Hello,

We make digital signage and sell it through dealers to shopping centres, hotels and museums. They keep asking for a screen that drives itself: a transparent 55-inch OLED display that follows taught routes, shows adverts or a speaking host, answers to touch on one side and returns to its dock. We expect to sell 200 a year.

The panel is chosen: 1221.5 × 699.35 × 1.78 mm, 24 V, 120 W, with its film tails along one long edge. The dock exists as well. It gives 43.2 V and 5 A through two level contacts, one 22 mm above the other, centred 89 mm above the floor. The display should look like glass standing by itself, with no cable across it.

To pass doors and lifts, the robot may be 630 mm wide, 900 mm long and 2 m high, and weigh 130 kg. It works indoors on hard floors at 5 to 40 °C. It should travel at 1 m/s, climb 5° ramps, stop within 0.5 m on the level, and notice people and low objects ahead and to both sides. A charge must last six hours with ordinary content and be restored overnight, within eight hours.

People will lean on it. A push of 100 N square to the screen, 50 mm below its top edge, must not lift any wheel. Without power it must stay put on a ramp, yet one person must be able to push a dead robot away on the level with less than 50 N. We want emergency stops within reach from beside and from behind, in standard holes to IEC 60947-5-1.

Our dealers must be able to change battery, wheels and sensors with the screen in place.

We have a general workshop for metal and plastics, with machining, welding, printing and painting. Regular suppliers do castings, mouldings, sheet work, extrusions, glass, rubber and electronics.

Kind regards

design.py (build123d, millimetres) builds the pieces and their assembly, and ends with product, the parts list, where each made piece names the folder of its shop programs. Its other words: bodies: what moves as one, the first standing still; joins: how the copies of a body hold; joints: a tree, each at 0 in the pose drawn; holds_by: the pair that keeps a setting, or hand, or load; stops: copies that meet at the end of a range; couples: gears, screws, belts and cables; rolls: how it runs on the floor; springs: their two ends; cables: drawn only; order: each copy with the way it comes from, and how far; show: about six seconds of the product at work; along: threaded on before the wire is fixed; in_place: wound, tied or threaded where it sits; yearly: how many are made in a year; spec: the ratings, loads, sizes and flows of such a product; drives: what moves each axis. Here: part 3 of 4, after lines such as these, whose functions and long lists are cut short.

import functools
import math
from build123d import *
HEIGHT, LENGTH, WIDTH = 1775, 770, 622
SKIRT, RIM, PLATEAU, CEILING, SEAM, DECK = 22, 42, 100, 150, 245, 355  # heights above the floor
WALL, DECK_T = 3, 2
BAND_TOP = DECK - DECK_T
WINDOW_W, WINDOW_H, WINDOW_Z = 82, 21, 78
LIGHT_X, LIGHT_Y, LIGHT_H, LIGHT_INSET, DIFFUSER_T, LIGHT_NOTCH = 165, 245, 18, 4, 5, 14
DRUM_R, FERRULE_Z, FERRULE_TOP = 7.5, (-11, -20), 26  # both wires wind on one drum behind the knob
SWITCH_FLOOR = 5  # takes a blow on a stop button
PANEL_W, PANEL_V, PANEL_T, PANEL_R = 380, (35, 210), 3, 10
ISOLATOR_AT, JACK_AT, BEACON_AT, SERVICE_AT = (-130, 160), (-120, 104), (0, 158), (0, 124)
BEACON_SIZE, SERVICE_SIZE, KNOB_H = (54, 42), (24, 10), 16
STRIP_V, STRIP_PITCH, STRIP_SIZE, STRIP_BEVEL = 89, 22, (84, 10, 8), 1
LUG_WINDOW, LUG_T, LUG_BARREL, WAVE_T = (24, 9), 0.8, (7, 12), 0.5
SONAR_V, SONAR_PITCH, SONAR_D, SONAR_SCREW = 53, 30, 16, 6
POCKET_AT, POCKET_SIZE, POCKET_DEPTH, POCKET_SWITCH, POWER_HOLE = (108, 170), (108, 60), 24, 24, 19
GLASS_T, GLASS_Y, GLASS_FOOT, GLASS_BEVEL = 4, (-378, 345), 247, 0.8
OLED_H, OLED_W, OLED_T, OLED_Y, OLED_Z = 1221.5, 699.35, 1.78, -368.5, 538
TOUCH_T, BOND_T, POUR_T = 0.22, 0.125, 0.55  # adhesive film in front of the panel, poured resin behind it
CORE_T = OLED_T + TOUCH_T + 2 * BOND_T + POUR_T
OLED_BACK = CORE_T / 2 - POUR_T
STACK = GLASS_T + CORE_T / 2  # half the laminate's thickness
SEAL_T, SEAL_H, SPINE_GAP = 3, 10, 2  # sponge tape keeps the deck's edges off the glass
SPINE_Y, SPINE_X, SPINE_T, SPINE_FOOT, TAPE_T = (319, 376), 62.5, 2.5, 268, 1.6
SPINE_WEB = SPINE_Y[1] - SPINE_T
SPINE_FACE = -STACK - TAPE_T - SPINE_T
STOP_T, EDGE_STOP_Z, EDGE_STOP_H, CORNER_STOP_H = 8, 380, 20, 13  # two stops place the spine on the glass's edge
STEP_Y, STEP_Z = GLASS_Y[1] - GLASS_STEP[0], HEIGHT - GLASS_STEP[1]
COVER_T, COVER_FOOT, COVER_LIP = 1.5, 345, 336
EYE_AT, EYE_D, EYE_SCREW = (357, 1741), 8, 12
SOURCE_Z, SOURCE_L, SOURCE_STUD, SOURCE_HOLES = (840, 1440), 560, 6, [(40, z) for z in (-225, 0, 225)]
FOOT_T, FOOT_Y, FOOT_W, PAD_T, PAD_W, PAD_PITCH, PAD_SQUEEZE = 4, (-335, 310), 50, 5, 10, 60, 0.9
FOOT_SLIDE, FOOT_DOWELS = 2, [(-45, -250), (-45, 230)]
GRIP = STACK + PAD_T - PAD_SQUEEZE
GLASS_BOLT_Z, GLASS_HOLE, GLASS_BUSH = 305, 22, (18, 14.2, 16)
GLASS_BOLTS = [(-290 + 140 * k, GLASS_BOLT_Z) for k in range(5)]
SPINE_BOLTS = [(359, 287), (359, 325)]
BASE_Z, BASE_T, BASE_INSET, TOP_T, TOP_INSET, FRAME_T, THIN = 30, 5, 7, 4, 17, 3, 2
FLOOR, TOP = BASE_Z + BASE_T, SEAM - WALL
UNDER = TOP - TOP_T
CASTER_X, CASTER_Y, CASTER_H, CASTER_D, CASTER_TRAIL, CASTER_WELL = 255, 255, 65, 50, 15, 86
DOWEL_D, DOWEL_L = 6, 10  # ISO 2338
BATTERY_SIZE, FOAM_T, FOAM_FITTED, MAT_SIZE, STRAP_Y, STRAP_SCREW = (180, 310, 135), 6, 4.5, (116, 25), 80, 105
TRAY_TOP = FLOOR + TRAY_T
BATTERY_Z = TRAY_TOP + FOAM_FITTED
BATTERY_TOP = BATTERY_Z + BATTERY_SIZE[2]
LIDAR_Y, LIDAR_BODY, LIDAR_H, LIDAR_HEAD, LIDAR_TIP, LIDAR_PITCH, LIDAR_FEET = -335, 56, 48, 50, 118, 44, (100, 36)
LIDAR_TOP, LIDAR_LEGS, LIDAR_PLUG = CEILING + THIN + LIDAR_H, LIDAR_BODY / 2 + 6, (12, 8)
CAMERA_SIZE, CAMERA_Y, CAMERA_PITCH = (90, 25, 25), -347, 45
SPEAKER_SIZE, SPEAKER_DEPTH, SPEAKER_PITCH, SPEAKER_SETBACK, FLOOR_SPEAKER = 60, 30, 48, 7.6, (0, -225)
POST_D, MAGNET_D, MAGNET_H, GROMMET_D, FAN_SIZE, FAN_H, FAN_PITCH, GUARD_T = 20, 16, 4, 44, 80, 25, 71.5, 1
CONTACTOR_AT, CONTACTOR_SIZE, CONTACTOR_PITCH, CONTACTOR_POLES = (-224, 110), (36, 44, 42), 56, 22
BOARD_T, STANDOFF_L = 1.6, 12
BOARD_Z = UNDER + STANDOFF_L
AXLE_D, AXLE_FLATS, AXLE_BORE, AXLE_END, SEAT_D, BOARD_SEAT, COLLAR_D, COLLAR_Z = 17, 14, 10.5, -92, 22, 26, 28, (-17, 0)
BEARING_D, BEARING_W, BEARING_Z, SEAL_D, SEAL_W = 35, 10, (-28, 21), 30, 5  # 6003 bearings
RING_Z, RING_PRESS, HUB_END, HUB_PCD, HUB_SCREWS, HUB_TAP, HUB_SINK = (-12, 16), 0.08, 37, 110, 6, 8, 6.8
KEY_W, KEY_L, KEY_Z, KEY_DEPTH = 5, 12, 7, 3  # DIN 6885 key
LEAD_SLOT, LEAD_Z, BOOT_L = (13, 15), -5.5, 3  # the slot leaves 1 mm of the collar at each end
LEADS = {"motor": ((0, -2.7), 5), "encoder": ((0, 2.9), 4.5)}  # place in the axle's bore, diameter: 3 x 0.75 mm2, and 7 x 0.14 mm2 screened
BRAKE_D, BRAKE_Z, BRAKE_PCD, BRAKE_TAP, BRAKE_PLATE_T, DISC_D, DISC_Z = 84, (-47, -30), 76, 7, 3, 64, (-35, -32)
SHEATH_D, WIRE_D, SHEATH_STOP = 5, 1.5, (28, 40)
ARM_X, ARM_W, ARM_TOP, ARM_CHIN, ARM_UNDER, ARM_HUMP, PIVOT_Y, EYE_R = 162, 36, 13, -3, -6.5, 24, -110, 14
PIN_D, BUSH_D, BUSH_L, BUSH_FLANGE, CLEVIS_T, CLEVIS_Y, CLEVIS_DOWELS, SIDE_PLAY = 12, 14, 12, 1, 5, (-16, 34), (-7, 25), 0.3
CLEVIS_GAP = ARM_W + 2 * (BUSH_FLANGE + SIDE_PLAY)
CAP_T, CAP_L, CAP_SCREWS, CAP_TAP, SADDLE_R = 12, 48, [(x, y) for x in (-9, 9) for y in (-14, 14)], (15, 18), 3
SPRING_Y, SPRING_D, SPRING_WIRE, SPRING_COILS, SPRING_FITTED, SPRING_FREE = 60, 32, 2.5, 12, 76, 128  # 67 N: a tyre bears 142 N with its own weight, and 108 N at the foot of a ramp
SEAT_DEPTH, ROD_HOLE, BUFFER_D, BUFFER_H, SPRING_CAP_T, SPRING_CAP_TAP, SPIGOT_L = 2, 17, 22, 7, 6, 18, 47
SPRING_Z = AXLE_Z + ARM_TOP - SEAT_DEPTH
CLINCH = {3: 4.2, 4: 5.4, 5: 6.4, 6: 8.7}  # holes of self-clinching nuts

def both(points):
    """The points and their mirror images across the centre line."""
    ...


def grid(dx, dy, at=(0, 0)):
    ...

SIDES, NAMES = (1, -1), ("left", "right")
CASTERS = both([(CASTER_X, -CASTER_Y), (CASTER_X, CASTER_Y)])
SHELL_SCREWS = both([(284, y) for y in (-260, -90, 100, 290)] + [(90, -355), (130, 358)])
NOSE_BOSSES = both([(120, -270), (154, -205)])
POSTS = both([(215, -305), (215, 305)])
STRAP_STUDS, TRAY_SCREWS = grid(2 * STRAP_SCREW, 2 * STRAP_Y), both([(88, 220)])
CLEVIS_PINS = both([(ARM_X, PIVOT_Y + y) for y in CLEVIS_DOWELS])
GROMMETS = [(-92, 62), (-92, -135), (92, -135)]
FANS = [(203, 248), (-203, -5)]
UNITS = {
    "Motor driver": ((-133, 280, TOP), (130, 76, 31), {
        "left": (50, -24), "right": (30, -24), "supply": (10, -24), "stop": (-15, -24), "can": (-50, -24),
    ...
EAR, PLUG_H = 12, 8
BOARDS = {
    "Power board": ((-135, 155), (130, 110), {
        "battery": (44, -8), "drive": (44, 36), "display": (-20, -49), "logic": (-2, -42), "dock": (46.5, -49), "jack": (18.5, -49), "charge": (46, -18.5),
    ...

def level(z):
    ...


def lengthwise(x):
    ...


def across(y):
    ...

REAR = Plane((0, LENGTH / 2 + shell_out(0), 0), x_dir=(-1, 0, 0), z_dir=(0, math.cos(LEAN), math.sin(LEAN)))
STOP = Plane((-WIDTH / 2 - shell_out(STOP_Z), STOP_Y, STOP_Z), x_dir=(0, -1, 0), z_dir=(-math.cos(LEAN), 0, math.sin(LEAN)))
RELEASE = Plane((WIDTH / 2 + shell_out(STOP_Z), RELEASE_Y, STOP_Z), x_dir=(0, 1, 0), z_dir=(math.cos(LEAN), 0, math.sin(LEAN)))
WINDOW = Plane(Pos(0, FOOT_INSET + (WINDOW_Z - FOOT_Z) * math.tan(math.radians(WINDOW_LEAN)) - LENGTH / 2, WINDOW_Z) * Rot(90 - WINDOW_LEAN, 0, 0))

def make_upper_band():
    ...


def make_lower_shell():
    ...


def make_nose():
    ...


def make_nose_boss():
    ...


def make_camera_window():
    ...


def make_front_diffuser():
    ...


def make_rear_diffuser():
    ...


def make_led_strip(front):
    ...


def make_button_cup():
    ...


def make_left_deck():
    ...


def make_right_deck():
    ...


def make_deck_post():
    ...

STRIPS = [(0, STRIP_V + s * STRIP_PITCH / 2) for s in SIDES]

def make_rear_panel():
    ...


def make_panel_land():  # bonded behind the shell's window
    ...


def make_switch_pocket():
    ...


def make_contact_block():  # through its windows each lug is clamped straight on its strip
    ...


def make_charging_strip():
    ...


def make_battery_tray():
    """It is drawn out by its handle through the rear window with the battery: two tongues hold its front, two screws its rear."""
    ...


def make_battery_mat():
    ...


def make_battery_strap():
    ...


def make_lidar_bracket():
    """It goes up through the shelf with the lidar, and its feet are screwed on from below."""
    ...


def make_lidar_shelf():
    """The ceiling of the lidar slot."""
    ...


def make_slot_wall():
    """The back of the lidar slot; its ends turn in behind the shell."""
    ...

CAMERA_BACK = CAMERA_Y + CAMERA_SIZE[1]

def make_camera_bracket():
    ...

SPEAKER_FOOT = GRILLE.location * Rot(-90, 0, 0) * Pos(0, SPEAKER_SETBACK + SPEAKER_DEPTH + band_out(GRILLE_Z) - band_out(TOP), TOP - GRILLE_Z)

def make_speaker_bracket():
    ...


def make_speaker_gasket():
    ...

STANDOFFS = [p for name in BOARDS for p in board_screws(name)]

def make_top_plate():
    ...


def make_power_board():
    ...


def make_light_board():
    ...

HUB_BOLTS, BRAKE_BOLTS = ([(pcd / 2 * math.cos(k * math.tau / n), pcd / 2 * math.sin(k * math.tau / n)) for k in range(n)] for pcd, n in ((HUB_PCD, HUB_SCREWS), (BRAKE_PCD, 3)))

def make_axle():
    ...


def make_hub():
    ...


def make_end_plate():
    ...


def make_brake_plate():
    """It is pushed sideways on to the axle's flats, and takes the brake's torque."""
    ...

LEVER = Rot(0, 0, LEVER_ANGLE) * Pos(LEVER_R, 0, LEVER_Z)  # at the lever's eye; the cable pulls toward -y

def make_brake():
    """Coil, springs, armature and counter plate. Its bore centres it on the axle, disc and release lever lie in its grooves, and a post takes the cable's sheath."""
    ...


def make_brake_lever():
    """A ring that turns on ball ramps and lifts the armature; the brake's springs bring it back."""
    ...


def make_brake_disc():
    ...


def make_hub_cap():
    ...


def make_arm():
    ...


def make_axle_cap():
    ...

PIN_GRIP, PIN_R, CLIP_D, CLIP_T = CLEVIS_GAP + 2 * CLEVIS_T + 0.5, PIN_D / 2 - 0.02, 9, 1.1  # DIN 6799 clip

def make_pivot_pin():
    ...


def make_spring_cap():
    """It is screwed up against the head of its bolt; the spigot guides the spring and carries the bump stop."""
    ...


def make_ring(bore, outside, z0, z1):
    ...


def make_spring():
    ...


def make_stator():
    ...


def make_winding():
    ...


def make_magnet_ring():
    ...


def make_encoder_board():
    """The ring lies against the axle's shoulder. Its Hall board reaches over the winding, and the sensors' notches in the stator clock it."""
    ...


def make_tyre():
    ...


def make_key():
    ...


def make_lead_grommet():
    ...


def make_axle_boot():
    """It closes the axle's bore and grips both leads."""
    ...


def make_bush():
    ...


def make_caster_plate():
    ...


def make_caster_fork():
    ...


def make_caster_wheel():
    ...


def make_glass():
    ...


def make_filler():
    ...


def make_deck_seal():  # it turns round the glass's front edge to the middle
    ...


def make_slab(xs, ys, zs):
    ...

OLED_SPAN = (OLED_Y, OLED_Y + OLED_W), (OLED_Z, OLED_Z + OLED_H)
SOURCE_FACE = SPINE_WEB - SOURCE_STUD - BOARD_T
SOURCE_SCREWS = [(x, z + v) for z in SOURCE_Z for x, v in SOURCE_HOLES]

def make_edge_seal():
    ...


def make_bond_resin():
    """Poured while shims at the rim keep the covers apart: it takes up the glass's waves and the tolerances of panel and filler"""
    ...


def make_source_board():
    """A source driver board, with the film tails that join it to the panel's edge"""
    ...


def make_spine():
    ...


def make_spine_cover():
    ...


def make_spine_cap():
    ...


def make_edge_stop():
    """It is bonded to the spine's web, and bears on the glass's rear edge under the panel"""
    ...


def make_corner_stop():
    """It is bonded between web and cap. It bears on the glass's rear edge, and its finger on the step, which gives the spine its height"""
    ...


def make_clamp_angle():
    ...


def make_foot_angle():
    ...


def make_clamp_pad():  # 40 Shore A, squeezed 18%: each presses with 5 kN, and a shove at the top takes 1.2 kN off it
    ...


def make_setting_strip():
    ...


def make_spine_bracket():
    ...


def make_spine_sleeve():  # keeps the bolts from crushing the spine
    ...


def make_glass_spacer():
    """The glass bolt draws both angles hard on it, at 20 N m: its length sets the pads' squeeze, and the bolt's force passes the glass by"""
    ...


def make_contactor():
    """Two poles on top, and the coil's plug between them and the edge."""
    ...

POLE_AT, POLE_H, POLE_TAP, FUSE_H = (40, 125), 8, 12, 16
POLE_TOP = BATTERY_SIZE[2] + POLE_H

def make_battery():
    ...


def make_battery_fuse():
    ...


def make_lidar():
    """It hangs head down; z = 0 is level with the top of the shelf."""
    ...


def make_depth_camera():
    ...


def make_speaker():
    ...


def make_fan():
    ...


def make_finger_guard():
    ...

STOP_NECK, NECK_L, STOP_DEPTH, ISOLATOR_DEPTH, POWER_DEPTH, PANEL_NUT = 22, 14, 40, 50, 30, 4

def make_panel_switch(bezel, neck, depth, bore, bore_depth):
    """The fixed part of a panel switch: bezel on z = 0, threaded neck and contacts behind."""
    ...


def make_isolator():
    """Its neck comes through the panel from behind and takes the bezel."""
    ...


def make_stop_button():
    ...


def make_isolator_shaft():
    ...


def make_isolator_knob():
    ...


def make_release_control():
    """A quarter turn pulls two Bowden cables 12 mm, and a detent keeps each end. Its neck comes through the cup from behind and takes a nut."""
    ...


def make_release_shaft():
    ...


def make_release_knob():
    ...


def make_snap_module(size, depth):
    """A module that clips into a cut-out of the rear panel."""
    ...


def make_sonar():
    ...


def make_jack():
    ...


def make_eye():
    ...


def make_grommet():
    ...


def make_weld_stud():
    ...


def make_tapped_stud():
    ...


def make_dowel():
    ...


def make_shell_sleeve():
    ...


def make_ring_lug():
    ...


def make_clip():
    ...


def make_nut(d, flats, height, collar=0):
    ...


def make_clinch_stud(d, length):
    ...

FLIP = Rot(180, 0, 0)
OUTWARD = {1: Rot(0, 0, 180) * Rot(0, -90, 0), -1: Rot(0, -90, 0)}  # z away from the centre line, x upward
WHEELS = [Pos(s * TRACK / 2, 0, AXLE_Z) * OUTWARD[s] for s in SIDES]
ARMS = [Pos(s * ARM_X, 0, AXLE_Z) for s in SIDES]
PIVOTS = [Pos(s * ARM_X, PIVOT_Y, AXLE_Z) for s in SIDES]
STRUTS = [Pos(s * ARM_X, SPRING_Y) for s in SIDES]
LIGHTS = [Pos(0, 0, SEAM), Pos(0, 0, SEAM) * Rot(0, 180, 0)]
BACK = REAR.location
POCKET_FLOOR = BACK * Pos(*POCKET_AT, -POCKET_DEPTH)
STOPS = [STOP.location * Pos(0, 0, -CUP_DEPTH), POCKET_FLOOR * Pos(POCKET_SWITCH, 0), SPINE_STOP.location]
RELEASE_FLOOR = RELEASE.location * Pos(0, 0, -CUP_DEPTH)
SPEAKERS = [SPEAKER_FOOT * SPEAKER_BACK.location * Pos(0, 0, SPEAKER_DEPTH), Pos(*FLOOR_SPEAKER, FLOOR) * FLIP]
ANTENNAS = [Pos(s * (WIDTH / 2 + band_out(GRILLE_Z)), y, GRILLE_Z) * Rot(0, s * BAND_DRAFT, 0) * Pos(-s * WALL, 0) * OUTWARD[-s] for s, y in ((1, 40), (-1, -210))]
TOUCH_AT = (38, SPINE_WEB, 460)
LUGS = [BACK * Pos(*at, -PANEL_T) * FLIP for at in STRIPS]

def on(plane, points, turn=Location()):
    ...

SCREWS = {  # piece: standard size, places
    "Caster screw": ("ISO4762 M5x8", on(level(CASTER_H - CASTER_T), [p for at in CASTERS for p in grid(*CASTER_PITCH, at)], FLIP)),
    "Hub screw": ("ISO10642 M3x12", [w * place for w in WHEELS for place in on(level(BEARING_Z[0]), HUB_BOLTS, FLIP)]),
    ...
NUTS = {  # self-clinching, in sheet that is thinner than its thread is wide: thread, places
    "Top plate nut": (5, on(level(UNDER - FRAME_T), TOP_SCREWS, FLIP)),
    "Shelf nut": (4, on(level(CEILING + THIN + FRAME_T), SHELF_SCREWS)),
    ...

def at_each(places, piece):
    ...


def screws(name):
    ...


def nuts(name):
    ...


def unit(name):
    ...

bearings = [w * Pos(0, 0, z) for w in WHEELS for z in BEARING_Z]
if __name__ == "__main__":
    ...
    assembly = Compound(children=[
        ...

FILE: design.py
        *at_each(on(level(BASE_Z), CLEVIS_PINS) + on(level(UNDER), FOOT_DOWELS), make_dowel()),  # Dowel
        Pos(0, 0, FLOOR) * make_battery_tray(),  # Battery tray-1
        *at_each(on(Plane.XY, CASTERS), make_caster_plate()),  # Caster plate
        *at_each(on(Plane.XY, CASTERS), make_caster_fork()),  # Caster fork
        *at_each(on(level(CASTER_D / 2), CASTERS, Pos(0, CASTER_TRAIL) * OUTWARD[1]), make_caster_wheel()),  # Caster wheel
        *screws("Caster screw"),  # Caster screw
        *at_each(WHEELS, make_axle()),  # Axle
        *at_each([w * Pos(SEAT_D / 2 - KEY_DEPTH, 0, KEY_Z) for w in WHEELS], make_key()),  # Key
        *at_each(WHEELS, make_lead_grommet()),  # Lead grommet
        *at_each([w * Pos(0, 0, AXLE_END) for w in WHEELS], make_axle_boot()),  # Axle boot
        *at_each(WHEELS, make_stator()),  # Stator
        *at_each(WHEELS, make_winding()),  # Winding
        *at_each(WHEELS, make_encoder_board()),  # Encoder board
        *at_each(WHEELS, make_ring(40, 52, COLLAR_Z[0] - 1, COLLAR_Z[0] + 0.5)),  # Encoder ring
        *at_each(WHEELS, make_magnet_ring()),  # Magnet ring
        *at_each(WHEELS, make_hub()),  # Hub
        *at_each(WHEELS, make_end_plate()),  # End plate
        *at_each(WHEELS, make_tyre()),  # Tyre
        *at_each(WHEELS, make_ring(AXLE_D, SEAL_D, -HUB_END, SEAL_W - HUB_END)),  # Shaft seal
        *at_each(bearings, make_ring(AXLE_D, 22.8, 0, BEARING_W)),  # Bearing inner ring
        *at_each(bearings, make_ring(22.85, BEARING_D, 0, BEARING_W)),  # Bearing outer ring
        *screws("Hub screw"),  # Hub screw
        *at_each(WHEELS, make_hub_cap()),  # Hub cap
        *at_each(WHEELS, make_brake()),  # Brake
        *at_each(WHEELS, make_brake_disc()),  # Brake disc
        *at_each(WHEELS, make_brake_lever()),  # Brake lever
        *at_each([w * Pos(0, 0, BRAKE_Z[0] - BRAKE_PLATE_T) for w in WHEELS], make_brake_plate()),  # Brake plate
        *screws("Brake screw"),  # Brake screw
        *at_each(ARMS, make_arm()),  # Arm
        *at_each([a * Pos(0, 0, -AXLE_FLATS / 2 - CAP_T) for a in ARMS], make_axle_cap()),  # Axle cap
        *screws("Cap screw"),  # Cap screw
        *at_each([p * OUTWARD[s] * Pos(0, 0, ARM_W / 2) for p in PIVOTS for s in SIDES], make_bush()),  # Pivot bush
        *at_each([p * OUTWARD[s] * Pos(0, 0, CLEVIS_GAP / 2 + CLEVIS_T) for p, s in zip(PIVOTS, SIDES)], make_pivot_pin()),  # Pivot pin
        *at_each([p * OUTWARD[s] * Pos(0, 0, CLEVIS_GAP / 2 + CLEVIS_T - PIN_GRIP - CLIP_T) * Rot(0, 0, 180) for p, s in zip(PIVOTS, SIDES)], make_clip()),  # Pivot clip
        *at_each([s * Pos(0, 0, SPRING_Z) for s in STRUTS], make_spring()),  # Spring
        *at_each([s * Pos(0, 0, SPRING_Z + SPRING_FITTED) for s in STRUTS], make_spring_cap()),  # Spring cap
        *at_each([s * Pos(0, 0, z) for s in STRUTS for z in (FLOOR, SPRING_Z + SPRING_FITTED - SPIGOT_L - BUFFER_H)], make_ring(10.5, BUFFER_D, 0, BUFFER_H)),  # Buffer
        *screws("Spring bolt"),  # Spring bolt
        *at_each([s * Pos(0, 0, BASE_Z) * FLIP for s in STRUTS], make_nut(10, 16, 5)),  # Lock nut
        *at_each([Pos(0, s * STRAP_Y, z) for z in (TRAY_TOP, BATTERY_TOP + FOAM_FITTED - FOAM_T) for s in SIDES], make_battery_mat()),  # Battery mat
        Pos(0, 0, BATTERY_Z) * make_battery(),  # Battery-1
        Pos(*POLE_AT, BATTERY_TOP + POLE_H) * make_battery_fuse(),  # Battery fuse-1
        *screws("Fuse screw"),  # Fuse screw
        *screws("Pole screw"),  # Pole screw

        *at_each([Pos(0, s * STRAP_Y, TRAY_TOP) for s in SIDES], make_battery_strap()),  # Battery strap
        *at_each(on(level(FLOOR), STRAP_STUDS), make_clinch_stud(5, 12)),  # Strap stud
        *at_each(on(level(TRAY_TOP + THIN), STRAP_STUDS), make_nut(5, 8, 4.7, 1.5)),  # Strap nut
        *screws("Tray screw"),  # Tray screw
        unit("Motor driver"),  # Motor driver-1
        Pos(0, CAMERA_BACK, FLOOR) * make_camera_bracket(),  # Camera bracket-1
        Pos(0, CAMERA_Y, WINDOW_Z) * make_depth_camera(),  # Depth camera-1
        *screws("Camera screw"),  # Camera screw
        *nuts("Floor nut"),  # Floor nut
        *screws("Floor screw"),  # Floor screw
        *at_each(SPEAKERS, make_speaker()),  # Speaker
        SPEAKERS[0] * make_speaker_gasket(),  # Speaker gasket-1
        *screws("Floor speaker screw"),  # Floor speaker screw
        SPEAKER_FOOT * make_speaker_bracket(),  # Speaker bracket-1
        *nuts("Speaker nut"),  # Speaker nut
        *screws("Speaker screw"),  # Speaker screw
        make_lidar_shelf(),  # Lidar shelf-1
        *nuts("Lidar nut"),  # Lidar nut
        make_slot_wall(),  # Slot wall-1
        Pos(0, LIDAR_Y, CEILING + THIN) * make_lidar(),  # Lidar-1
        Pos(0, LIDAR_Y, CEILING - THIN) * make_lidar_bracket(),  # Lidar bracket-1
        *screws("Lidar screw"),  # Lidar screw
        *screws("Lidar foot screw"),  # Lidar foot screw
        *screws("Shelf screw"),  # Shelf screw
        make_top_plate(),  # Top plate-1
        *nuts("Foot nut"),  # Foot nut
        *screws("Top plate screw"),  # Top plate screw
        *at_each(on(level(TOP), GROMMETS), make_grommet()),  # Grommet
        *at_each(on(level(UNDER), STANDOFFS), make_ring(3, CLINCH[3], 0, STANDOFF_L)),  # Standoff
        *at_each(on(level(TOP), POSTS), make_deck_post()),  # Deck post
        *at_each(on(level(BAND_TOP), POSTS), make_ring(7, MAGNET_D, -MAGNET_H, 0)),  # Deck magnet
        *screws("Post screw"),  # Post screw
        make_nose(),  # Nose-1
        WINDOW.location * make_camera_window(),  # Camera window-1
        *at_each(on(level(FLOOR), NOSE_BOSSES), make_nose_boss()),  # Nose boss
        *at_each(on(level(FLOOR), NOSE_BOSSES, FLIP), make_ring(4, 5, -8, 0)),  # Nose insert
        *screws("Nose screw"),  # Nose screw
        make_lower_shell(),  # Lower shell-1
        make_upper_band(),  # Upper band-1
        *at_each(on(level(TOP), SHELL_SCREWS), make_shell_sleeve()),  # Shell sleeve
        *screws("Shell screw"),  # Shell screw
        *at_each(LIGHTS, make_front_diffuser()),  # Front diffuser
        *at_each(LIGHTS, make_rear_diffuser()),  # Rear diffuser
        *at_each(LIGHTS, make_led_strip(True)),  # Front LED strip
        *at_each(LIGHTS, make_led_strip(False)),  # Rear LED strip
        *at_each([wall.location * Pos(0, 0, -WALL) for wall in (STOP, RELEASE)], make_button_cup()),  # Button cup
        RELEASE_FLOOR * make_release_control(),  # Release control-1
        RELEASE_FLOOR * make_nut(STOP_NECK, 27, PANEL_NUT),  # Release nut-1
        RELEASE_FLOOR * make_release_shaft(),  # Release shaft-1
        RELEASE_FLOOR * make_release_knob(),  # Release knob-1
        *at_each(STOPS, make_panel_switch(29, STOP_NECK, STOP_DEPTH, 12, 14)),  # Stop switch
        *at_each([s * Pos(0, 0, -t) * FLIP for s, t in zip(STOPS, (SWITCH_FLOOR, SWITCH_FLOOR, SPINE_T))], make_nut(STOP_NECK, 27, PANEL_NUT)),  # Stop nut
        *at_each(STOPS, make_stop_button()),  # Stop button
        BACK * make_rear_panel(),  # Rear panel-1
        *at_each([BACK * Pos(0, sum(PANEL_V) / 2, -WALL) * Rot(0, 0, a) * Pos(PANEL_W / 2, 0) for a in (0, 180)], make_panel_land()),  # Panel land
        *nuts("Panel nut"),  # Panel nut
        *screws("Panel screw"),  # Panel screw
        BACK * Pos(*POCKET_AT, -PANEL_T) * make_switch_pocket(),  # Switch pocket-1
        POCKET_FLOOR * Pos(-POCKET_SWITCH, 0) * make_panel_switch(23, POWER_HOLE, POWER_DEPTH, 15, 1),  # Power button-1
        POCKET_FLOOR * Pos(-POCKET_SWITCH, 0, -SWITCH_FLOOR) * FLIP * make_nut(POWER_HOLE, 22, PANEL_NUT),  # Power button nut-1
        BACK * Pos(*ISOLATOR_AT) * make_isolator(),  # Isolator-1
        BACK * Pos(*ISOLATOR_AT) * make_ring(STOP_NECK, 46, 0, PANEL_NUT),  # Isolator bezel-1
        BACK * Pos(*ISOLATOR_AT) * make_isolator_shaft(),  # Isolator shaft-1
        BACK * Pos(*ISOLATOR_AT) * make_isolator_knob(),  # Isolator knob-1
        BACK * Pos(*BEACON_AT) * make_snap_module(BEACON_SIZE, 22),  # Dock sensor-1
        BACK * Pos(*SERVICE_AT) * make_snap_module(SERVICE_SIZE, 22),  # Service socket-1
        BACK * Pos(0, SONAR_V) * make_sonar(),  # Ultrasonic sensor-1
        *screws("Sonar screw"),  # Sonar screw
        BACK * Pos(*JACK_AT) * make_jack(),  # Charging jack-1
        BACK * Pos(*JACK_AT, -PANEL_T) * FLIP * make_nut(8, 13, 4),  # Jack nut-1
        BACK * Pos(0, STRIP_V, -PANEL_T) * make_contact_block(),  # Contact block-1
        *at_each(on(REAR.offset(-PANEL_T), STRIPS), make_charging_strip()),  # Charging strip
        *screws("Strip screw"),  # Strip screw
        *at_each(LUGS, make_ring_lug()),  # Ring lug
        *at_each([lug * Pos(0, 0, LUG_T) for lug in LUGS], make_ring(3.2, 7, 0, WAVE_T)),  # Lug washer
        *screws("Lug screw"),  # Lug screw
        *screws("Block screw"),  # Block screw
        unit("Navigation computer"),  # Navigation computer-1
        unit("Media computer"),  # Media computer-1
        unit("Display controller"),  # Display controller-1
        unit("Display converter"),  # Display converter-1
        unit("Logic converter"),  # Logic converter-1
        Pos(*CONTACTOR_AT, TOP) * make_contactor(),  # Drive contactor-1
        *screws("Unit screw"),  # Unit screw
        Pos(*BOARDS["Power board"][0], BOARD_Z) * make_power_board(),  # Power board-1
        Pos(*BOARDS["Light board"][0], BOARD_Z) * make_light_board(),  # Light board-1
        *screws("Board screw"),  # Board screw
        *at_each(on(level(TOP), FANS), make_fan()),  # Fan
        *at_each(on(level(TOP + FAN_H), FANS), make_finger_guard()),  # Finger guard
        *screws("Fan screw"),  # Fan screw
        *at_each(ANTENNAS, make_slab((-10, 10), (-40, 40), (0, 4))),  # Antenna
        *at_each([Pos(-STACK, 0), Pos(CORE_T / 2, 0)], make_glass()),  # Cover glass
        make_slab((OLED_BACK - OLED_T, OLED_BACK), *OLED_SPAN),  # OLED panel-1
        make_slab((BOND_T - CORE_T / 2, BOND_T + TOUCH_T - CORE_T / 2), *OLED_SPAN),  # Touch film-1
        make_filler(),  # Filler-1
        make_edge_seal(),  # Edge seal-1
        make_bond_resin(),  # Bond resin-1
        *at_each([Pos(0, 0, z) for z in SOURCE_Z], make_source_board()),  # Source board
        *screws("Source screw"),  # Source screw
        make_spine(),  # Spine-1
        *at_each(on(across(SPINE_WEB), SOURCE_SCREWS), make_tapped_stud()),  # Source stud
        *nuts("Cover nut"),  # Cover nut
        Pos(0, 0, HEIGHT) * make_spine_cap(),  # Spine cap-1
        Pos(0, GLASS_Y[1], EDGE_STOP_Z) * make_edge_stop(),  # Edge stop-1
        Pos(0, GLASS_Y[1], STEP_Z) * make_corner_stop(),  # Corner stop-1
        make_spine_cover(),  # Spine cover-1
        *screws("Cover screw"),  # Cover screw
        make_slab((-STACK - TAPE_T, -STACK), (SPINE_Y[0] + 1, GLASS_Y[1] - 1), (SPINE_FOOT, STEP_Z - 1)),  # Spine tape-1
        make_slab((STACK, STACK + TAPE_T), (SPINE_Y[0] + 4, COVER_LIP), (COVER_FOOT, STEP_Z - 1)),  # Cover tape-1
        Pos(SPINE_FACE + SPINE_T, *EYE_AT) * make_eye(),  # User camera-1
        *screws("Eye screw"),  # Eye screw
        Pos(*TOUCH_AT) * make_slab((-18, 18), (-12, 0), (-35, 35)),  # Touch controller-1
        make_foot_angle(),  # Foot angle-1
        make_clamp_angle(),  # Clamp angle-1
        *at_each([Pos(x, sum(FOOT_Y) / 2, GLASS_BOLT_Z + s * PAD_PITCH / 2) for x in (STACK, -STACK - PAD_T) for s in SIDES], make_clamp_pad()),  # Clamp pad
        Pos(0, sum(FOOT_Y) / 2, TOP) * make_setting_strip(),  # Setting strip-1
        *at_each(on(lengthwise(-GRIP), GLASS_BOLTS), make_glass_spacer()),  # Glass spacer
        *at_each(on(lengthwise(-GLASS_BUSH[2] / 2), GLASS_BOLTS), make_ring(GLASS_BUSH[1], GLASS_BUSH[0], 0, GLASS_BUSH[2])),  # Glass bush
        *screws("Glass bolt"),  # Glass bolt
        *at_each(on(lengthwise(GRIP + FOOT_T), GLASS_BOLTS), make_nut(8, 13, 6.8, 2.4)),  # Glass nut
        make_spine_bracket(),  # Spine bracket-1
        *at_each(on(lengthwise(SPINE_FACE + SPINE_T), SPINE_BOLTS), make_spine_sleeve()),  # Spine sleeve
        *screws("Spine bolt"),  # Spine bolt
        *at_each(on(lengthwise(SPINE_X + FOOT_T), SPINE_BOLTS), make_nut(8, 13, 6.8, 2.4)),  # Spine nut
        *screws("Foot screw"),  # Foot screw
        *screws("Bracket screw"),  # Bracket screw
        *at_each([Pos(0, 0, DECK - SEAL_H / 2) * Rot(0, a, 0) for a in (0, 180)], make_deck_seal()),  # Deck seal
        Pos(0, 0, BAND_TOP) * make_left_deck(),  # Left deck-1
        Pos(0, 0, BAND_TOP) * make_right_deck(),  # Right deck-1
        *at_each(on(level(BAND_TOP), POSTS), make_weld_stud()),  # Deck stud
    ])

# ---------------------------------------------------------------- wiring


def socket(name, key):
    (x, y, z), size, sockets = UNITS[name]
    return (x + sockets[key][0], y + sockets[key][1], z + size[2] + PLUG_H)


def header(name, key):
    (x, y), _, headers = BOARDS[name]
    return (x + headers[key][0], y + headers[key][1], BOARD_Z + BOARD_T)


def spot(place, *at):
    return tuple((place * Pos(*at)).position)


def grommet(k, dx, dy):
    return (GROMMETS[k][0] + dx, GROMMETS[k][1] + dy)


def lead(d, colour, start, *steps, moving=(None, 0)):
    """A cable with round bends. A number rises or falls to that height, (x, y) runs level, (x, y, z) runs level and then up or down."""
    corners = [Vector(start)]
    for step in steps:
        x, y, z = corners[-1]
        if not isinstance(step, tuple):
            ahead = [(x, y, step)]
        else:
            ahead = [(*step[:2], z), step] if len(step) == 3 and abs(step[2] - z) > d else [(*step, z)[:3]]
        corners += [Vector(p) for p in ahead if (Vector(p) - corners[-1]).length > d]
    ways = [(b - a).normalized() for a, b in zip(corners, corners[1:])]
    through = [(corners[0], ways[0])]
    for p, a, b in zip(corners[1:], ways, ways[1:]):
        reach = 3.4 * d * math.tan(math.radians(a.get_angle(b)) / 2)
        through += [(p - a * reach, a), (p + b * reach, b)] if reach > 0.5 else [(p, a)]
    through.append((corners[-1], ways[-1]))
    return {"d": d, "finish": f"{colour} rubber", "through": [[moving[0] if k < moving[1] else "frame", [round(v, 2) for v in p], [round(v, 3) for v in way]] for k, (p, way) in enumerate(through)]}


def hub_lead(k, kind, riser, *steps):
    """From winding or encoder through the axle's slot, bore and boot, then forward to the arm's pivot, where it hardly moves."""
    ((x, y), d), r = LEADS[kind], 26 if kind == "motor" else 20
    boot, side = spot(WHEELS[k], x, y, AXLE_END - BOOT_L), SIDES[k] * riser[0]
    return lead(d, "black", spot(WHEELS[k], r, y, LEAD_Z), boot[2], boot[:2], (side, boot[1]), (side, riser[1]), *steps, moving=(f"{NAMES[k]} arm", 6))


def brake_lead(k, *steps):
    """From the top of the brake along the arm to its pivot, and through the wall's window."""
    s, start = SIDES[k], spot(WHEELS[k], math.sqrt((BRAKE_D / 2) ** 2 - 14**2), -14, BRAKE_Z[0] + 3)
    return lead(3, "black", start, 126, (s * ARM_X, start[1]), (s * 140, PIVOT_Y + 10), 165, (s * 102, PIVOT_Y - 10), *steps, moving=(f"{NAMES[k]} arm", 5))


def guided(d, finish, *stations):
    """A cable in wide curves through (body, point, direction)."""
    return {"d": d, "finish": finish, "through": [[body, [round(v, 2) for v in p], [round(v, 3) for v in Vector(way).normalized()]] for body, p, way in stations]}


def release_cable(k, *stations):
    """A Bowden cable. Its sheath runs in a slack arch from the brake's post, through the stations, to the release control; its wire from the lever to the drum."""
    eye, drum = WHEELS[k] * LEVER, RELEASE_FLOOR * Pos(DRUM_R, 0, FERRULE_Z[1 - k])
    pull, down = -Plane(eye).y_dir, -RELEASE.y_dir
    sheath = [(f"{NAMES[k]} arm", spot(eye, 0, -SHEATH_STOP[1], 0), pull), *[("frame", *s) for s in stations], ("frame", spot(drum, 0, FERRULE_TOP, 0), down)]
    return [guided(WIRE_D, "steel", (f"{NAMES[k]} brake lever", spot(eye, 0, 0, 0), pull), *sheath, ("brake release", spot(drum, 0, 0, 0), down)),
            guided(SHEATH_D, "black plastic", *sheath)]


def contactor(x, y):
    return (CONTACTOR_AT[0] + x, CONTACTOR_AT[1] + y, TOP + CONTACTOR_SIZE[2] + PLUG_H)


driver, nav, media, display, big_converter, small_converter = (functools.partial(socket, name) for name in UNITS)
power, lights = (functools.partial(header, name) for name in BOARDS)
ISOLATOR_LOAD, ISOLATOR_PACK = (spot(BACK, ISOLATOR_AT[0] + 24, ISOLATOR_AT[1] + v, -30) for v in (12, -12))
STRIP_LUGS = [spot(lug, LUG_BARREL[0], 0, LUG_BARREL[1]) for lug in LUGS]
LED_ENDS = [(x, y, SEAM + 4) for x, y in both([(WIDTH / 2 - 10.8, -LIGHT_Y - 8), (WIDTH / 2 - 10.8, LIGHT_Y + 8)])]
FAN_LEADS = [(x - 38, y - 25, TOP + FAN_H) for x, y in FANS]
SOURCE_PLUGS = [(x, SOURCE_FACE - 10, z - SOURCE_L / 2 + 16) for x, z in zip((36, 42), SOURCE_Z)]

# Supply rails
#   38.4 V: LiFePO4 pack, 25 Ah, 30 A at most -> 30 A fuse on its plus pole -> isolator -> power board; the minus pole goes straight to the board.
#     The minus rail is bonded to the chassis at one point, a plated mounting hole of the power board.
#   38.4 V drive: 20 A fuse -> DC contactor -> motor driver, 2 x 12 A peak, and its two brake outputs, 0.33 A each.
#     Coil and precharge resistor are fed through all three stop buttons and the switch ARM. The contactor closes once the driver's capacitors are up, and never with the jack live.
#     Each stop button opens two loops: a dry one makes the driver stop, the other drops the contactor half a second later. Without it the springs close both brakes.
#     The knob on the left side lifts both brakes by cable, with no power at all. Each lever opens a switch in its brake's lead, and the driver then won't start.
#     After a stop the light board leaves ARM off until the power button is pressed, and for good if the drive rail has stayed up.
#   43.2 V charge, 5 A: strips and jack, each through a diode of its own -> 7.5 A fuse -> the pack's side of the isolator, by a 4 mm2 lead.
#     The strips are dead off the dock. With the isolator off the pack still charges, and nothing else is fed.
#   24 V, 12.5 A: 10 A fuse -> switch SHOW -> display converter -> display controller -> both source boards -> panel.
#   12 V, 8 A: 5 A fuse -> logic converter -> light board -> both computers, four lights and two fans.
#   5 V, 0.3 A: the light board's regulator -> its controller, power button, ultrasonic sensor and dock sensor.
#   The power button turns off ARM, SHOW, computers, lights and fans. Logic converter and light board then wait on about 0.6 W, two months on a charge.
# Inputs and outputs
#   Each hub motor: a cable for the three phases and one for Hall sensors and encoder, through its axle to its channel of the motor driver, and one from its brake.
#   Navigation computer: motor driver (CAN), the pack's gauge (RS485), lidar, depth camera, light board (serial), media computer (LAN), antenna.
#   Media computer: display controller (HDMI), touch controller, user camera, service socket, two speakers, antenna.
#   Light board: reads the voltages of pack, stop loop, drive rail, dock and jack from the power board, and works ARM and SHOW there.
# Each cable is drawn taut, without its ties, the lugs at pack, isolator and contactor, and the slack that lets the rear panel and the battery be drawn out
CABLES = [
    hub_lead(0, "motor", (106, PIVOT_Y + 10), 215, grommet(0, 15, 0), 305, driver("left")),
    hub_lead(1, "motor", (106, PIVOT_Y + 10), 195, grommet(0, -5, -10), 330, driver("right")),
    hub_lead(0, "encoder", (114, PIVOT_Y), 210, grommet(0, 5, -14), 340, driver("left encoder")),
    hub_lead(1, "encoder", (114, PIVOT_Y), 215, grommet(0, -14, 5), 335, driver("right encoder")),
    brake_lead(0, 205, grommet(0, 12, -12), 320, driver("left brake")),
    brake_lead(1, 205, grommet(0, -12, -12), 325, driver("right brake")),
    *release_cable(0, ((251, 116, 222), (0.35, 1, 0))),
    *release_cable(1, ((-123, -35, 194), (1, 0, 0.2)), ((0, -30, 230), (1, 0, 0)), ((123, -20, 197), (1, 0.3, -0.1)), ((271, 114, 229), (0.15, 1, 0))),
    lead(6, "red", (POLE_AT[0], POLE_AT[1] + 25, BATTERY_TOP + POLE_H + FUSE_H / 2), (POLE_AT[0], 225, ISOLATOR_PACK[2] - 6), (POLE_AT[0], ISOLATOR_PACK[1]), ISOLATOR_PACK),
    lead(4.5, "red", power("charge"), 300, grommet(0, 13, 11), 205, (20, 180), (55, 280, ISOLATOR_PACK[2]), (55, ISOLATOR_PACK[1]), ISOLATOR_PACK),
    lead(4, "blue", (0, POLE_AT[1], BATTERY_TOP + POLE_H), 212, grommet(1, 0, 0), 325, nav("pack")),
    lead(4.5, "red", power("contactor in"), 318, contactor(0, -CONTACTOR_POLES / 2)),
    lead(4.5, "red", power("contactor out"), 318, contactor(0, CONTACTOR_POLES / 2)),
    lead(3, "yellow", power("coil"), 328, contactor(CONTACTOR_SIZE[0] / 2 - 5, 0)),
    lead(6, "red", ISOLATOR_LOAD, (70, ISOLATOR_LOAD[1]), (70, 250), 214, (0, 150), grommet(0, 10, -5), 330, power("battery")),
    lead(6, "black", (-POLE_AT[0], POLE_AT[1], BATTERY_TOP + POLE_H + 6), 215, grommet(0, 10, 5), 290, (power("battery")[0] + 7.2, *power("battery")[1:])),
    lead(7, "black", power("drive"), 310, driver("supply")),
    lead(3, "yellow", power("driver stop"), 310, driver("stop")),
    lead(3, "red", STRIP_LUGS[0], (STRIP_LUGS[0][0], 310), 215, grommet(0, -5, 15), 320, power("dock")),
    lead(3, "black", STRIP_LUGS[1], (STRIP_LUGS[1][0], 300), 200, grommet(0, 5, 15), 280, (power("dock")[0] + 5, *power("dock")[1:])),
    lead(4, "black", spot(BACK, *JACK_AT, -13), (-JACK_AT[0], 335), (80, 300), 200, grommet(0, 5, 10), 290, power("jack")),
    lead(4, "yellow", spot(STOPS[0], 0, 10, -32), 290, power("side stop")),
    lead(4, "yellow", spot(STOPS[1], 0, 10, -32), 215, (-247, 244), 305, power("rear stop")),
    lead(4, "yellow", spot(STOPS[2], 0, -10, -32), 258, (-30, 360), 297, power("spine stop")),  # passes under the spine, behind the glass
    lead(6, "black", power("display"), 285, grommet(0, 0, 5), 195, grommet(2, 5, -10), 320, big_converter("in")),
    lead(4, "black", power("logic"), 325, small_converter("in")),
    lead(4.5, "grey", power("sense"), 340, lights("sense")),
    lead(5, "black", small_converter("out"), 340, lights("supply")),
    lead(6, "black", big_converter("out"), 320, display("supply")),
    lead(4, "black", lights("navigation"), 335, nav("supply")),
    lead(3, "grey", lights("serial"), 315, nav("serial")),
    lead(4, "black", lights("media"), 340, grommet(1, -5, 15), 215, grommet(2, 0, 10), 310, media("supply")),
    lead(3, "white", lights("light 1"), 335, grommet(1, 10, 0), 210, grommet(2, 10, 5), 320, LED_ENDS[0]),
    lead(3, "white", lights("light 2"), 330, grommet(1, -10, 10), 200, grommet(2, 0, -15), 325, LED_ENDS[1]),
    lead(3, "white", lights("light 3"), 295, LED_ENDS[2]),
    lead(3, "white", lights("light 4"), 340, LED_ENDS[3]),
    lead(3, "black", lights("fan 1"), 325, grommet(1, 0, -15), 205, grommet(2, 5, 15), 315, FAN_LEADS[0]),
    lead(3, "black", lights("fan 2"), 295, FAN_LEADS[1]),
    lead(3, "grey", spot(POCKET_FLOOR, -POCKET_SWITCH, 0, -POWER_DEPTH), (POCKET_SWITCH - POCKET_AT[0], 250), 215, grommet(0, -15, -5), 300, lights("button")),
    lead(3, "grey", spot(BACK, 12, SONAR_V, -PANEL_T - 12), (-12, 320), 210, grommet(0, 5, -10), 340, lights("sonar")),
    lead(3, "grey", spot(BACK, *BEACON_AT, -22), (0, 265), 205, grommet(0, -10, 0), 315, lights("beacon")),
    lead(4, "black", spot(BACK, *SERVICE_AT, -22), (0, 300), (12, 235), 205, (0, 60), grommet(2, 15, 5), 320, media("service")),
    lead(4, "blue", driver("can"), 305, nav("can")),
    lead(4, "blue", (0, LIDAR_Y, LIDAR_TOP + LIDAR_PLUG[1]), UNDER - 10, (0, -280), 195, grommet(1, -15, 0), 320, nav("lidar")),
    lead(4, "black", (CAMERA_SIZE[0] / 2 + 10, CAMERA_BACK - 7.5, WINDOW_Z), (72, CAMERA_BACK - 7.5), (72, -172), 210, grommet(1, -15, -5), 315, nav("depth")),
    lead(4, "blue", nav("lan"), 335, grommet(1, 15, -5), 195, grommet(2, -5, -10), 330, media("lan")),
    lead(3, "red", spot(SPEAKERS[0], SPEAKER_SIZE / 2, 0, -16), spot(SPEAKERS[0], 55, 0, -16), grommet(1, -10, -10), 220, grommet(2, -5, -5), 325, media("front")),
    lead(3, "red", (*FLOOR_SPEAKER, FLOOR + SPEAKER_DEPTH), 110, (0, -170), 215, grommet(2, 5, 5), 330, media("floor")),
    lead(2, "black", media("radio"), spot(ANTENNAS[0], 0, 0, 4)[2], spot(ANTENNAS[0], 0, 0, 4)),
    lead(2, "black", nav("radio"), spot(ANTENNAS[1], 0, 0, 4)[2], spot(ANTENNAS[1], 0, 0, 4)),
    lead(5, "black", media("video"), 300, display("video")),
    lead(4, "grey", display("lower"), 292, (36, 215), (36, 338, SOURCE_PLUGS[0][2]), SOURCE_PLUGS[0]),
    lead(4, "grey", display("upper"), 300, (42, 225), (42, 334, SOURCE_PLUGS[1][2]), SOURCE_PLUGS[1]),
    lead(3, "black", media("touch"), 310, (49, 200), (49, 342, TOUCH_AT[2]), (49, TOUCH_AT[1] - 12)),
    lead(3, "black", media("eye"), 318, (54, 215), (54, 330, EYE_AT[1]), (30, EYE_AT[0]), (SPINE_FACE + SPINE_T + 8, EYE_AT[0])),
    lead(0.4, "orange", (-1, OLED_SPAN[0][1], OLED_Z + 10), (-1, TOUCH_AT[1] - 6), (TOUCH_AT[0] - 10, TOUCH_AT[1] - 6, TOUCH_AT[2] + 35)),
]

# ---------------------------------------------------------------- product


def some(name, first, last=None):
    return [f"{name}-{k}" for k in range(first, (last or first) + 1)]


def every(name):
    return some(name, 1, len(SCREWS[name][1]))


def made(name, material, finish, **more):
    return {name: {"folder": name.lower().replace(" ", "_"), "material": material, "finish": finish, **more}}


def bought(what, finish, grams, material="ABS", **more):
    return {"bought": what, "finish": finish, "material": material, "grams": grams, **more}


def tapped(d, pitch, spans):
    return [{"male": False, "d": d, "pitch": pitch, "from": a, "to": b} for a, b in spans]


def fine(male, d, z0, z1):
    return [{"male": male, "d": d, "pitch": 1, "from": [0, 0, z0], "to": [0, 0, z1]}]


def put(copies, way=(0, 0, 1), travel=60):
    return {"put": [copies] if isinstance(copies, str) else copies, "from": list(way), "travel": travel}


def bring(copies, *moves):
    return {"put": [copies] if isinstance(copies, str) else copies, "path": [list(m) for m in moves]}


def group(name, first, *steps):
    return {"group": name, "steps": [{"put": [first] if isinstance(first, str) else first}, *steps]}


UP, DOWN, AHEAD, BEHIND, LEFT, RIGHT = (0, 0, 1), (0, 0, -1), (0, -1, 0), (0, 1, 0), (1, 0, 0), (-1, 0, 0)
OUT_BACK, IN_BACK, SOUND = tuple(REAR.z_dir), tuple(-REAR.z_dir), tuple(Plane(SPEAKERS[0]).z_dir)
STEEL, SHEET, ALLOY = "mild steel S235", "steel DC01", "aluminium 6061-T6"
WHITE, BLACK, GREY = "#eceeec paint", "#161617 paint", "dark grey paint"
CASTER, MOTOR = "low-build swivel plate caster, 50 mm polyurethane wheel, 60 kg", "frameless outrunner motor 90 x 24, 36 V 150 W, 5 N m"
BRAKE = "spring-applied brake 84 x 17 for a 17 mm axle, 6 N m, 36 V 12 W, with 30 N release lever and its switch"
RELEASE_CONTROL = "quarter-turn control with detents, for two Bowden cables, 12 mm"
STOP_SWITCH, ISOLATOR = "latching emergency stop button 22 mm, two NC contacts, 60 V 3 A", "rotary battery isolator switch 48 V 63 A"

CLINCHED = {
    "Left wall-1": some("Top plate nut", 1, 4) + some("Shelf nut", 1, 2), "Right wall-1": some("Top plate nut", 5, 8) + some("Shelf nut", 3, 4),
    "Top plate-1": some("Standoff", 1, 8) + some("Foot nut", 1, 16), "Battery tray-1": some("Strap stud", 1, 4), "Lidar shelf-1": some("Lidar nut", 1, 4),
    "Panel land-1": some("Panel nut", 3, 4), "Panel land-2": some("Panel nut", 1, 2), "Speaker bracket-1": some("Speaker nut", 1, 2), "Spine-1": some("Cover nut", 1, 7),
    "Camera bracket-1": some("Floor nut", 1, 2),
}


def bearing(k):
    return [f"Bearing inner ring-{k}", f"Bearing outer ring-{k}"]


def suspension_steps(n, s):
    return [
        put(f"Buffer-{2 * n - 1}", UP, 20),
        group(f"arm {n}", f"Arm-{n}", put(f"Pivot bush-{2 * n - 1}", LEFT, 20), put(f"Pivot bush-{2 * n}", RIGHT, 20)),
        bring(f"@arm {n}", (0, 0, 60), (s * 200, 0, 0)),
        put(f"Pivot pin-{n}", (s, 0, 0), 70),
        put(f"Pivot clip-{n}", UP, 40),
        group(f"strut {n}", f"Spring cap-{n}", put(f"Buffer-{2 * n}", DOWN, 20), put(f"Spring-{n}", DOWN, 100)),
        bring(f"@strut {n}", (0, 0, 16), (s * 150, 0, 0)),
        put(f"Spring bolt-{n}", UP, 220),
        put(f"Lock nut-{n}", DOWN, 20),
    ]


def motor_steps(n, s):
    """Builds one hub motor with its brake, and clamps it under its arm. It goes in and comes out through the base plate, with the covers on.

    The bearings are pressed in by their outer rings and slide on to the axle. A 17 mm guide bar, screwed into the axle's end, leads the hub's bearing
    before the magnets reach the stator; the cap goes in once the bar is out. The leads pass bore and boot with bare contacts, and then get their plugs.
    """
    out, inward = (s, 0, 0), (-s, 0, 0)
    return [
        group(f"hub {n}", f"Hub-{n}", put(bearing(2 * n), inward, 70), put(f"Magnet ring-{n}", inward, 60), put(f"Tyre-{n}", out, 70)),
        group(f"end plate {n}", f"End plate-{n}", put(bearing(2 * n - 1), out, 30), put(f"Shaft seal-{n}", inward, 20), put(f"Encoder ring-{n}", out, 20)),
        group(f"motor {n}", f"Axle-{n}", put([f"Lead grommet-{n}", f"Key-{n}"], UP, 20), put([f"Stator-{n}", f"Winding-{n}"], out, 60), put(f"Encoder board-{n}", inward, 100),
              put(f"@end plate {n}", inward, 90), put(f"@hub {n}", out, 70), put(some("Hub screw", 6 * n - 5, 6 * n), inward, 30), put(f"Hub cap-{n}", out, 20),
              put([f"Brake-{n}", f"Brake disc-{n}", f"Brake lever-{n}"], inward, 80), put(f"Brake plate-{n}", tuple(-Plane(WHEELS[n - 1]).y_dir), 70), put(some("Brake screw", 3 * n - 2, 3 * n), inward, 20),
              put(f"Axle boot-{n}", inward, 20)),
        put(f"@motor {n}", DOWN, 160),
        put(f"Axle cap-{n}", DOWN, 80),
        put(some("Cap screw", 4 * n - 3, 4 * n), DOWN, 80),
    ]


def drive_joins(n):
    return [
        [f"Magnet ring-{n}", f"Hub-{n}", "press"],  # with retaining compound, which still holds when the warm hub has grown off the ring
        [f"Stator-{n}", f"Axle-{n}", "press"], [f"Encoder board-{n}", f"Axle-{n}", "glue"], [f"Tyre-{n}", f"Hub-{n}", "glue"],
        [f"Lead grommet-{n}", f"Axle-{n}", "glue"], [f"Axle boot-{n}", f"Axle-{n}", "glue"],
        [f"Encoder ring-{n}", f"End plate-{n}", "glue"], [f"Shaft seal-{n}", f"End plate-{n}", "press"], [f"Hub cap-{n}", f"Hub-{n}", "press"],
        [f"Bearing outer ring-{2 * n - 1}", f"End plate-{n}", "press"], [f"Bearing outer ring-{2 * n}", f"Hub-{n}", "press"],
        *[[bush, f"Arm-{n}", "press"] for bush in some("Pivot bush", 2 * n - 1, 2 * n)],
        [f"Pivot clip-{n}", f"Pivot pin-{n}", "snap"], [f"Buffer-{2 * n - 1}", "Base plate-1", "glue"], [f"Buffer-{2 * n}", f"Spring cap-{n}", "glue"],
    ]


product = {
    "name": "Mobile transparent OLED display robot, 55 inch",
    "yearly": 200,
    "pieces": {
        **made("Base plate", STEEL, GREY, threads=tapped(10, 1.5, [([*p, FLOOR], [*p, BASE_Z]) for p in both([(ARM_X, SPRING_Y)])])),
        **{k: v for name in ("Left wall", "Right wall", "Bulkhead", "Caster bridge", "Clevis", "Top plate") for k, v in made(name, STEEL, GREY).items()},
        **{k: v for name in ("Brake plate", "Battery tray", "Battery strap", "Camera bracket", "Speaker bracket") for k, v in made(name, SHEET, "zinc steel").items()},
        **{k: v for name in ("Foot angle", "Clamp angle", "Spine bracket") for k, v in made(name, STEEL, BLACK).items()},
        **{k: v for name in ("Spine", "Spine cap", "Spine cover", "Left deck", "Right deck") for k, v in made(name, SHEET, BLACK).items()},
        **{k: v for name in ("Upper band", "Lower shell", "Nose", "Button cup", "Switch pocket") for k, v in made(name, "ABS", WHITE).items()},
        **{k: v for name in ("Hub", "End plate", "Arm", "Spring cap", "Deck post") for k, v in made(name, ALLOY, "aluminium").items()},
        **{k: v for name in ("Clamp pad", "Setting strip") for k, v in made(name, "rubber EPDM", "black rubber").items()},
        **made("Lidar shelf", SHEET, WHITE), **made("Slot wall", SHEET, WHITE), **made("Lidar bracket", SHEET, WHITE),
        **made("Rear panel", "aluminium 5052-H32", WHITE), **made("Panel land", "aluminium 5052-H32", "aluminium"),
        **made("Axle", "alloy steel 42CrMo4", "blackened steel"), **made("Pivot pin", "steel C45", "zinc steel"), **made("Axle cap", STEEL, "zinc steel"),
        **{k: v for name in ("Spine sleeve", "Glass spacer") for k, v in made(name, "free-cutting steel 11SMnPb30", "zinc steel").items()},
        **made("Edge stop", "ABS", "black plastic"), **made("Corner stop", "ABS", "black plastic"),

        **made("Spring", "spring steel", "blackened steel"), **made("Nose boss", "ABS", "white plastic"),
        **made("Contact block", "acetal (POM)", "black plastic"), **made("Charging strip", "brass C360", "nickel"),
        **made("Front diffuser", "acrylic", "#cfeeff plastic"), **made("Rear diffuser", "acrylic", "#cfeeff plastic"),
        **made("Camera window", "acrylic", "black plastic"),
        **made("Speaker gasket", "foam", "black foam"), **made("Battery mat", "foam", "black foam"),
        **made("Power board", "FR4", "green"), **made("Light board", "FR4", "green"),
        **{name: {"bought": size} for name, (size, _) in SCREWS.items()},
        **{name: {"bought": f"CLINCH M{d}"} for name, (d, _) in NUTS.items()},
        "Strap stud": {"bought": "STUD M5x12"}, "Strap nut": {"bought": "ISO7040 M5"}, "Lug washer": {"bought": "DIN137 M3"}, "Dowel": {"bought": f"ISO2338 {DOWEL_D}x{DOWEL_L}"},
        "Cover screw": {"bought": SCREWS["Cover screw"][0], "finish": "blackened steel"},
        "Lock nut": {"bought": "ISO4035 M10"}, "Glass nut": {"bought": "ISO7040 M8"}, "Spine nut": {"bought": "ISO7040 M8"}, "Jack nut": {"bought": "ISO4035 M8x1"},
        "Pivot clip": {"bought": "DIN6799 9"}, "Standoff": {"bought": "STANDOFF M3x12"}, "Nose insert": {"bought": "INSERT M4x8"}, "Charging jack": {"bought": "JACK 5.5x2.1"},
        "Bearing inner ring": {"bought": "BEARING 6003"}, "Bearing outer ring": {"bought": "BEARING 6003"},
        "Caster plate": bought(CASTER, "zinc steel", 95, "steel"), "Caster fork": bought(CASTER, "zinc steel", 120, "steel"), "Caster wheel": bought(CASTER, "dark grey plastic", 60, "PA6"),
        "Stator": bought(MOTOR, "steel", 680, "steel"), "Winding": bought(MOTOR, "copper", 340, "copper"), "Magnet ring": bought(MOTOR, "steel", 340, "steel"),
        "Encoder board": bought("ring encoder board, 4096 counts, with a board of three Hall sensors, 5 V", "green plastic", 15, "FR4"),
        "Brake": bought(BRAKE, "zinc steel", 540, "steel", threads=tapped(3, 0.5, [([*p, BRAKE_Z[0]], [*p, BRAKE_Z[0] + BRAKE_TAP]) for p in BRAKE_BOLTS])),
        "Brake disc": bought(BRAKE, "dark grey plastic", 20, "bakelite"), "Brake lever": bought(BRAKE, "zinc steel", 32, "steel"),
        "Release control": bought(RELEASE_CONTROL, "black plastic", 45, threads=fine(True, STOP_NECK, PANEL_NUT, -SWITCH_FLOOR)),
        "Release shaft": bought(RELEASE_CONTROL, "zinc steel", 30, "steel"), "Release knob": bought("wing knob for a 6 mm square shaft", "light grey plastic", 7),
        "Release nut": bought("panel nut M22 x 1", "black plastic", 3, threads=fine(False, STOP_NECK, 0, PANEL_NUT)),
        "Hub cap": bought("rubber-clad end cap 30 x 5", "black rubber", 6, "rubber NBR"),
        "Encoder ring": bought("magnetic pole ring 52 x 40", "black plastic", 5),
        "Tyre": bought("solid polyurethane tyre 140 x 44", "black rubber", 230, "rubber"),
        "Shaft seal": bought("radial shaft seal 17 x 30 x 5", "black rubber", 5, "rubber NBR"),
        "Lead grommet": bought("oval cable grommet 15 x 13", "black rubber", 0.3, "rubber"),
        "Axle boot": bought("cable boot for a 17 mm tube, two leads", "black rubber", 2, "rubber"),
        "Key": bought("parallel key DIN 6885 A 5 x 5 x 12", "steel", 2, "steel"),
        "Pivot bush": bought("flanged plain bush 12 x 14 x 12, bore E10 once pressed in", "dark grey plastic", 1, "PA6"),
        "Buffer": bought("rubber buffer ring 22 x 10.5 x 7", "black rubber", 3, "rubber"),
        "Battery": bought("LiFePO4 battery pack 38.4 V 25 Ah with protection board, thermistor and RS485 gauge", "#27384f plastic", 9000, threads=tapped(6, 1, [([*p, POLE_TOP], [*p, POLE_TOP - POLE_TAP]) for p in both([POLE_AT])])),
        "Battery fuse": bought("terminal fuse 58 V 30 A", "red plastic", 45),
        "Motor driver": bought("two-channel brushless servo driver 24-48 V, 2 x 15 A, two brake outputs, CAN, stop input", "black paint", 420, "aluminium"),
        "Drive contactor": bought("DC contactor with magnetic blow-out, 80 V DC 50 A, coil 36 V 1.5 W", "black plastic", 150),
        "Ring lug": bought("tinned copper ring lug M3, 1.5 mm2, bent", "nickel", 1, "copper"),
        "Shell sleeve": bought("flanged steel spacer 6 x 4.3 x 6, flange 12", "zinc steel", 1, "steel"),
        "Source stud": bought("tapped weld stud ISO 13918 IT 5 x 6, M3", "steel", 1, "steel", threads=tapped(3, 0.5, [([0, 0, SOURCE_STUD], [0, 0, 0.8])])),
        "Deck seal": bought("self-adhesive EPDM sponge tape 10 x 3", "black foam", 4, "foam"),
        "Navigation computer": bought("navigation computer with gyroscope, passively cooled, 12 V 18 W", "dark grey paint", 650, "aluminium"),
        "Media computer": bought("media computer with audio amplifier 12 V 15 W", "black paint", 450, "aluminium"),
        "Display controller": bought("OLED display controller with timing board 24 V 12 W", "aluminium", 380, "aluminium"),
        "Display converter": bought("DC-DC converter 38 V to 24 V, 12.5 A", "aluminium", 1100, "aluminium"),
        "Logic converter": bought("DC-DC converter 38 V to 12 V, 8 A", "aluminium", 290, "aluminium"),
        "Lidar": bought("single-plane lidar 905 nm, 270 degrees, 25 m, 12 V 3 W", "black plastic", 220, threads=tapped(3, 0.5, [([*p, LIDAR_H], [*p, LIDAR_H - 6]) for p in grid(LIDAR_PITCH, LIDAR_PITCH)])),
        "Depth camera": bought("depth camera 79 x 63 degrees, 5 V 2 W", "black paint", 90, "aluminium", threads=tapped(3, 0.5, [([x, CAMERA_SIZE[1], 0], [x, CAMERA_SIZE[1] - 5, 0]) for x, _ in both([(CAMERA_PITCH / 2, 0)])])),
        "Speaker": bought("boxed speaker 8 ohm 10 W", "black plastic", 130),
        "Fan": bought("fan 80 x 25, 12 V 1.5 W", "black plastic", 80),
        "Finger guard": bought("pressed steel guard 80 mm, holes on 71.5", "zinc steel", 14, "steel"),
        "Antenna": bought("adhesive Wi-Fi antenna", "black plastic", 8),
        "Grommet": bought("rubber grommet 44 x 4", "black rubber", 3, "rubber"),
        "Deck magnet": bought("ring magnet 16 x 7 x 4", "nickel", 5, "steel"),
        "Deck stud": bought("weld stud ISO 13918 5 x 12", "steel", 2, "steel"),
        "Front LED strip": bought("blue-white LED strip 12 V 2 W, 210 long", "#bfe8ff plastic", 5),
        "Rear LED strip": bought("blue-white LED strip 12 V 2 W, 230 long", "#bfe8ff plastic", 5),
        "Stop nut": bought("panel nut M22 x 1", "black plastic", 3, threads=fine(False, STOP_NECK, 0, PANEL_NUT)),
        "Stop switch": bought(STOP_SWITCH, "light grey plastic", 45, threads=fine(True, STOP_NECK, 0, -NECK_L)), "Stop button": bought(STOP_SWITCH, "#8e1420 plastic", 10),
        "Isolator bezel": bought("threaded bezel ring M22 x 1", "black plastic", 6, threads=fine(False, STOP_NECK, 0, PANEL_NUT)),
        "Isolator": bought(ISOLATOR, "black plastic", 130, threads=fine(True, STOP_NECK, PANEL_NUT, -PANEL_T)),
        "Isolator shaft": bought(ISOLATOR, "black plastic", 6), "Isolator knob": bought("pointer knob for a 6 mm square shaft", "black plastic", 14),
        "Power button": bought("lit piezo power switch 19 mm, 5 V", "#3b47a8 plastic", 25, threads=fine(True, POWER_HOLE, 0, -NECK_L)),
        "Power button nut": bought("panel nut M19 x 1", "nickel", 4, "brass", threads=fine(False, POWER_HOLE, 0, PANEL_NUT)),
        "Dock sensor": bought("infrared docking receiver 5 V, snap-in", "black plastic", 30),
        "Service socket": bought("USB-C panel socket, snap-in", "grey plastic", 8),
        "Ultrasonic sensor": bought("ultrasonic distance sensor 5 V, with two M3 inserts", "black plastic", 20, threads=tapped(3, 0.5, [([0, s * SONAR_SCREW, -PANEL_T], [0, s * SONAR_SCREW, -PANEL_T - 6]) for s in SIDES])),
        "Cover glass": bought("glass 4 mm, cut, drilled and edge-polished to order, then toughened", "clear", 11050, "glass"),
        "OLED panel": bought("55-inch transparent OLED panel 1920 x 1080, 24 V 120 W", "#70707c clear", 3140, "glass"),
        "Touch film": bought("ten-point capacitive touch film", "clear", 250, "PET"),
        "Filler": bought("float glass 1.6 mm, cut and drilled to order", "clear", 815, "glass"),
        "Edge seal": bought("optically clear resin", "clear", 60, "resin"), "Bond resin": bought("optically clear silicone resin", "clear", 700, "resin"),
        "Source board": bought("source driver board with film tails and slotted holes", "green plastic", 90, "FR4"),
        "Touch controller": bought("USB touch controller 5 V", "green plastic", 25, "FR4"),
        "User camera": bought("4K camera module with microphones, 5 V, with two M3 inserts", "dark grey plastic", 12, threads=tapped(3, 0.5, [([0, 0, s * EYE_SCREW], [5, 0, s * EYE_SCREW]) for s in SIDES])),
        "Spine tape": bought("acrylic foam bonding tape 24 x 1.6", "black foam", 42, "foam"),
        "Cover tape": bought("foam glazing tape 13 x 1.6", "black foam", 9, "foam"),
        "Glass bush": bought("nylon sleeve 18 x 14.2 x 16", "white plastic", 2, "PA6"),
    },
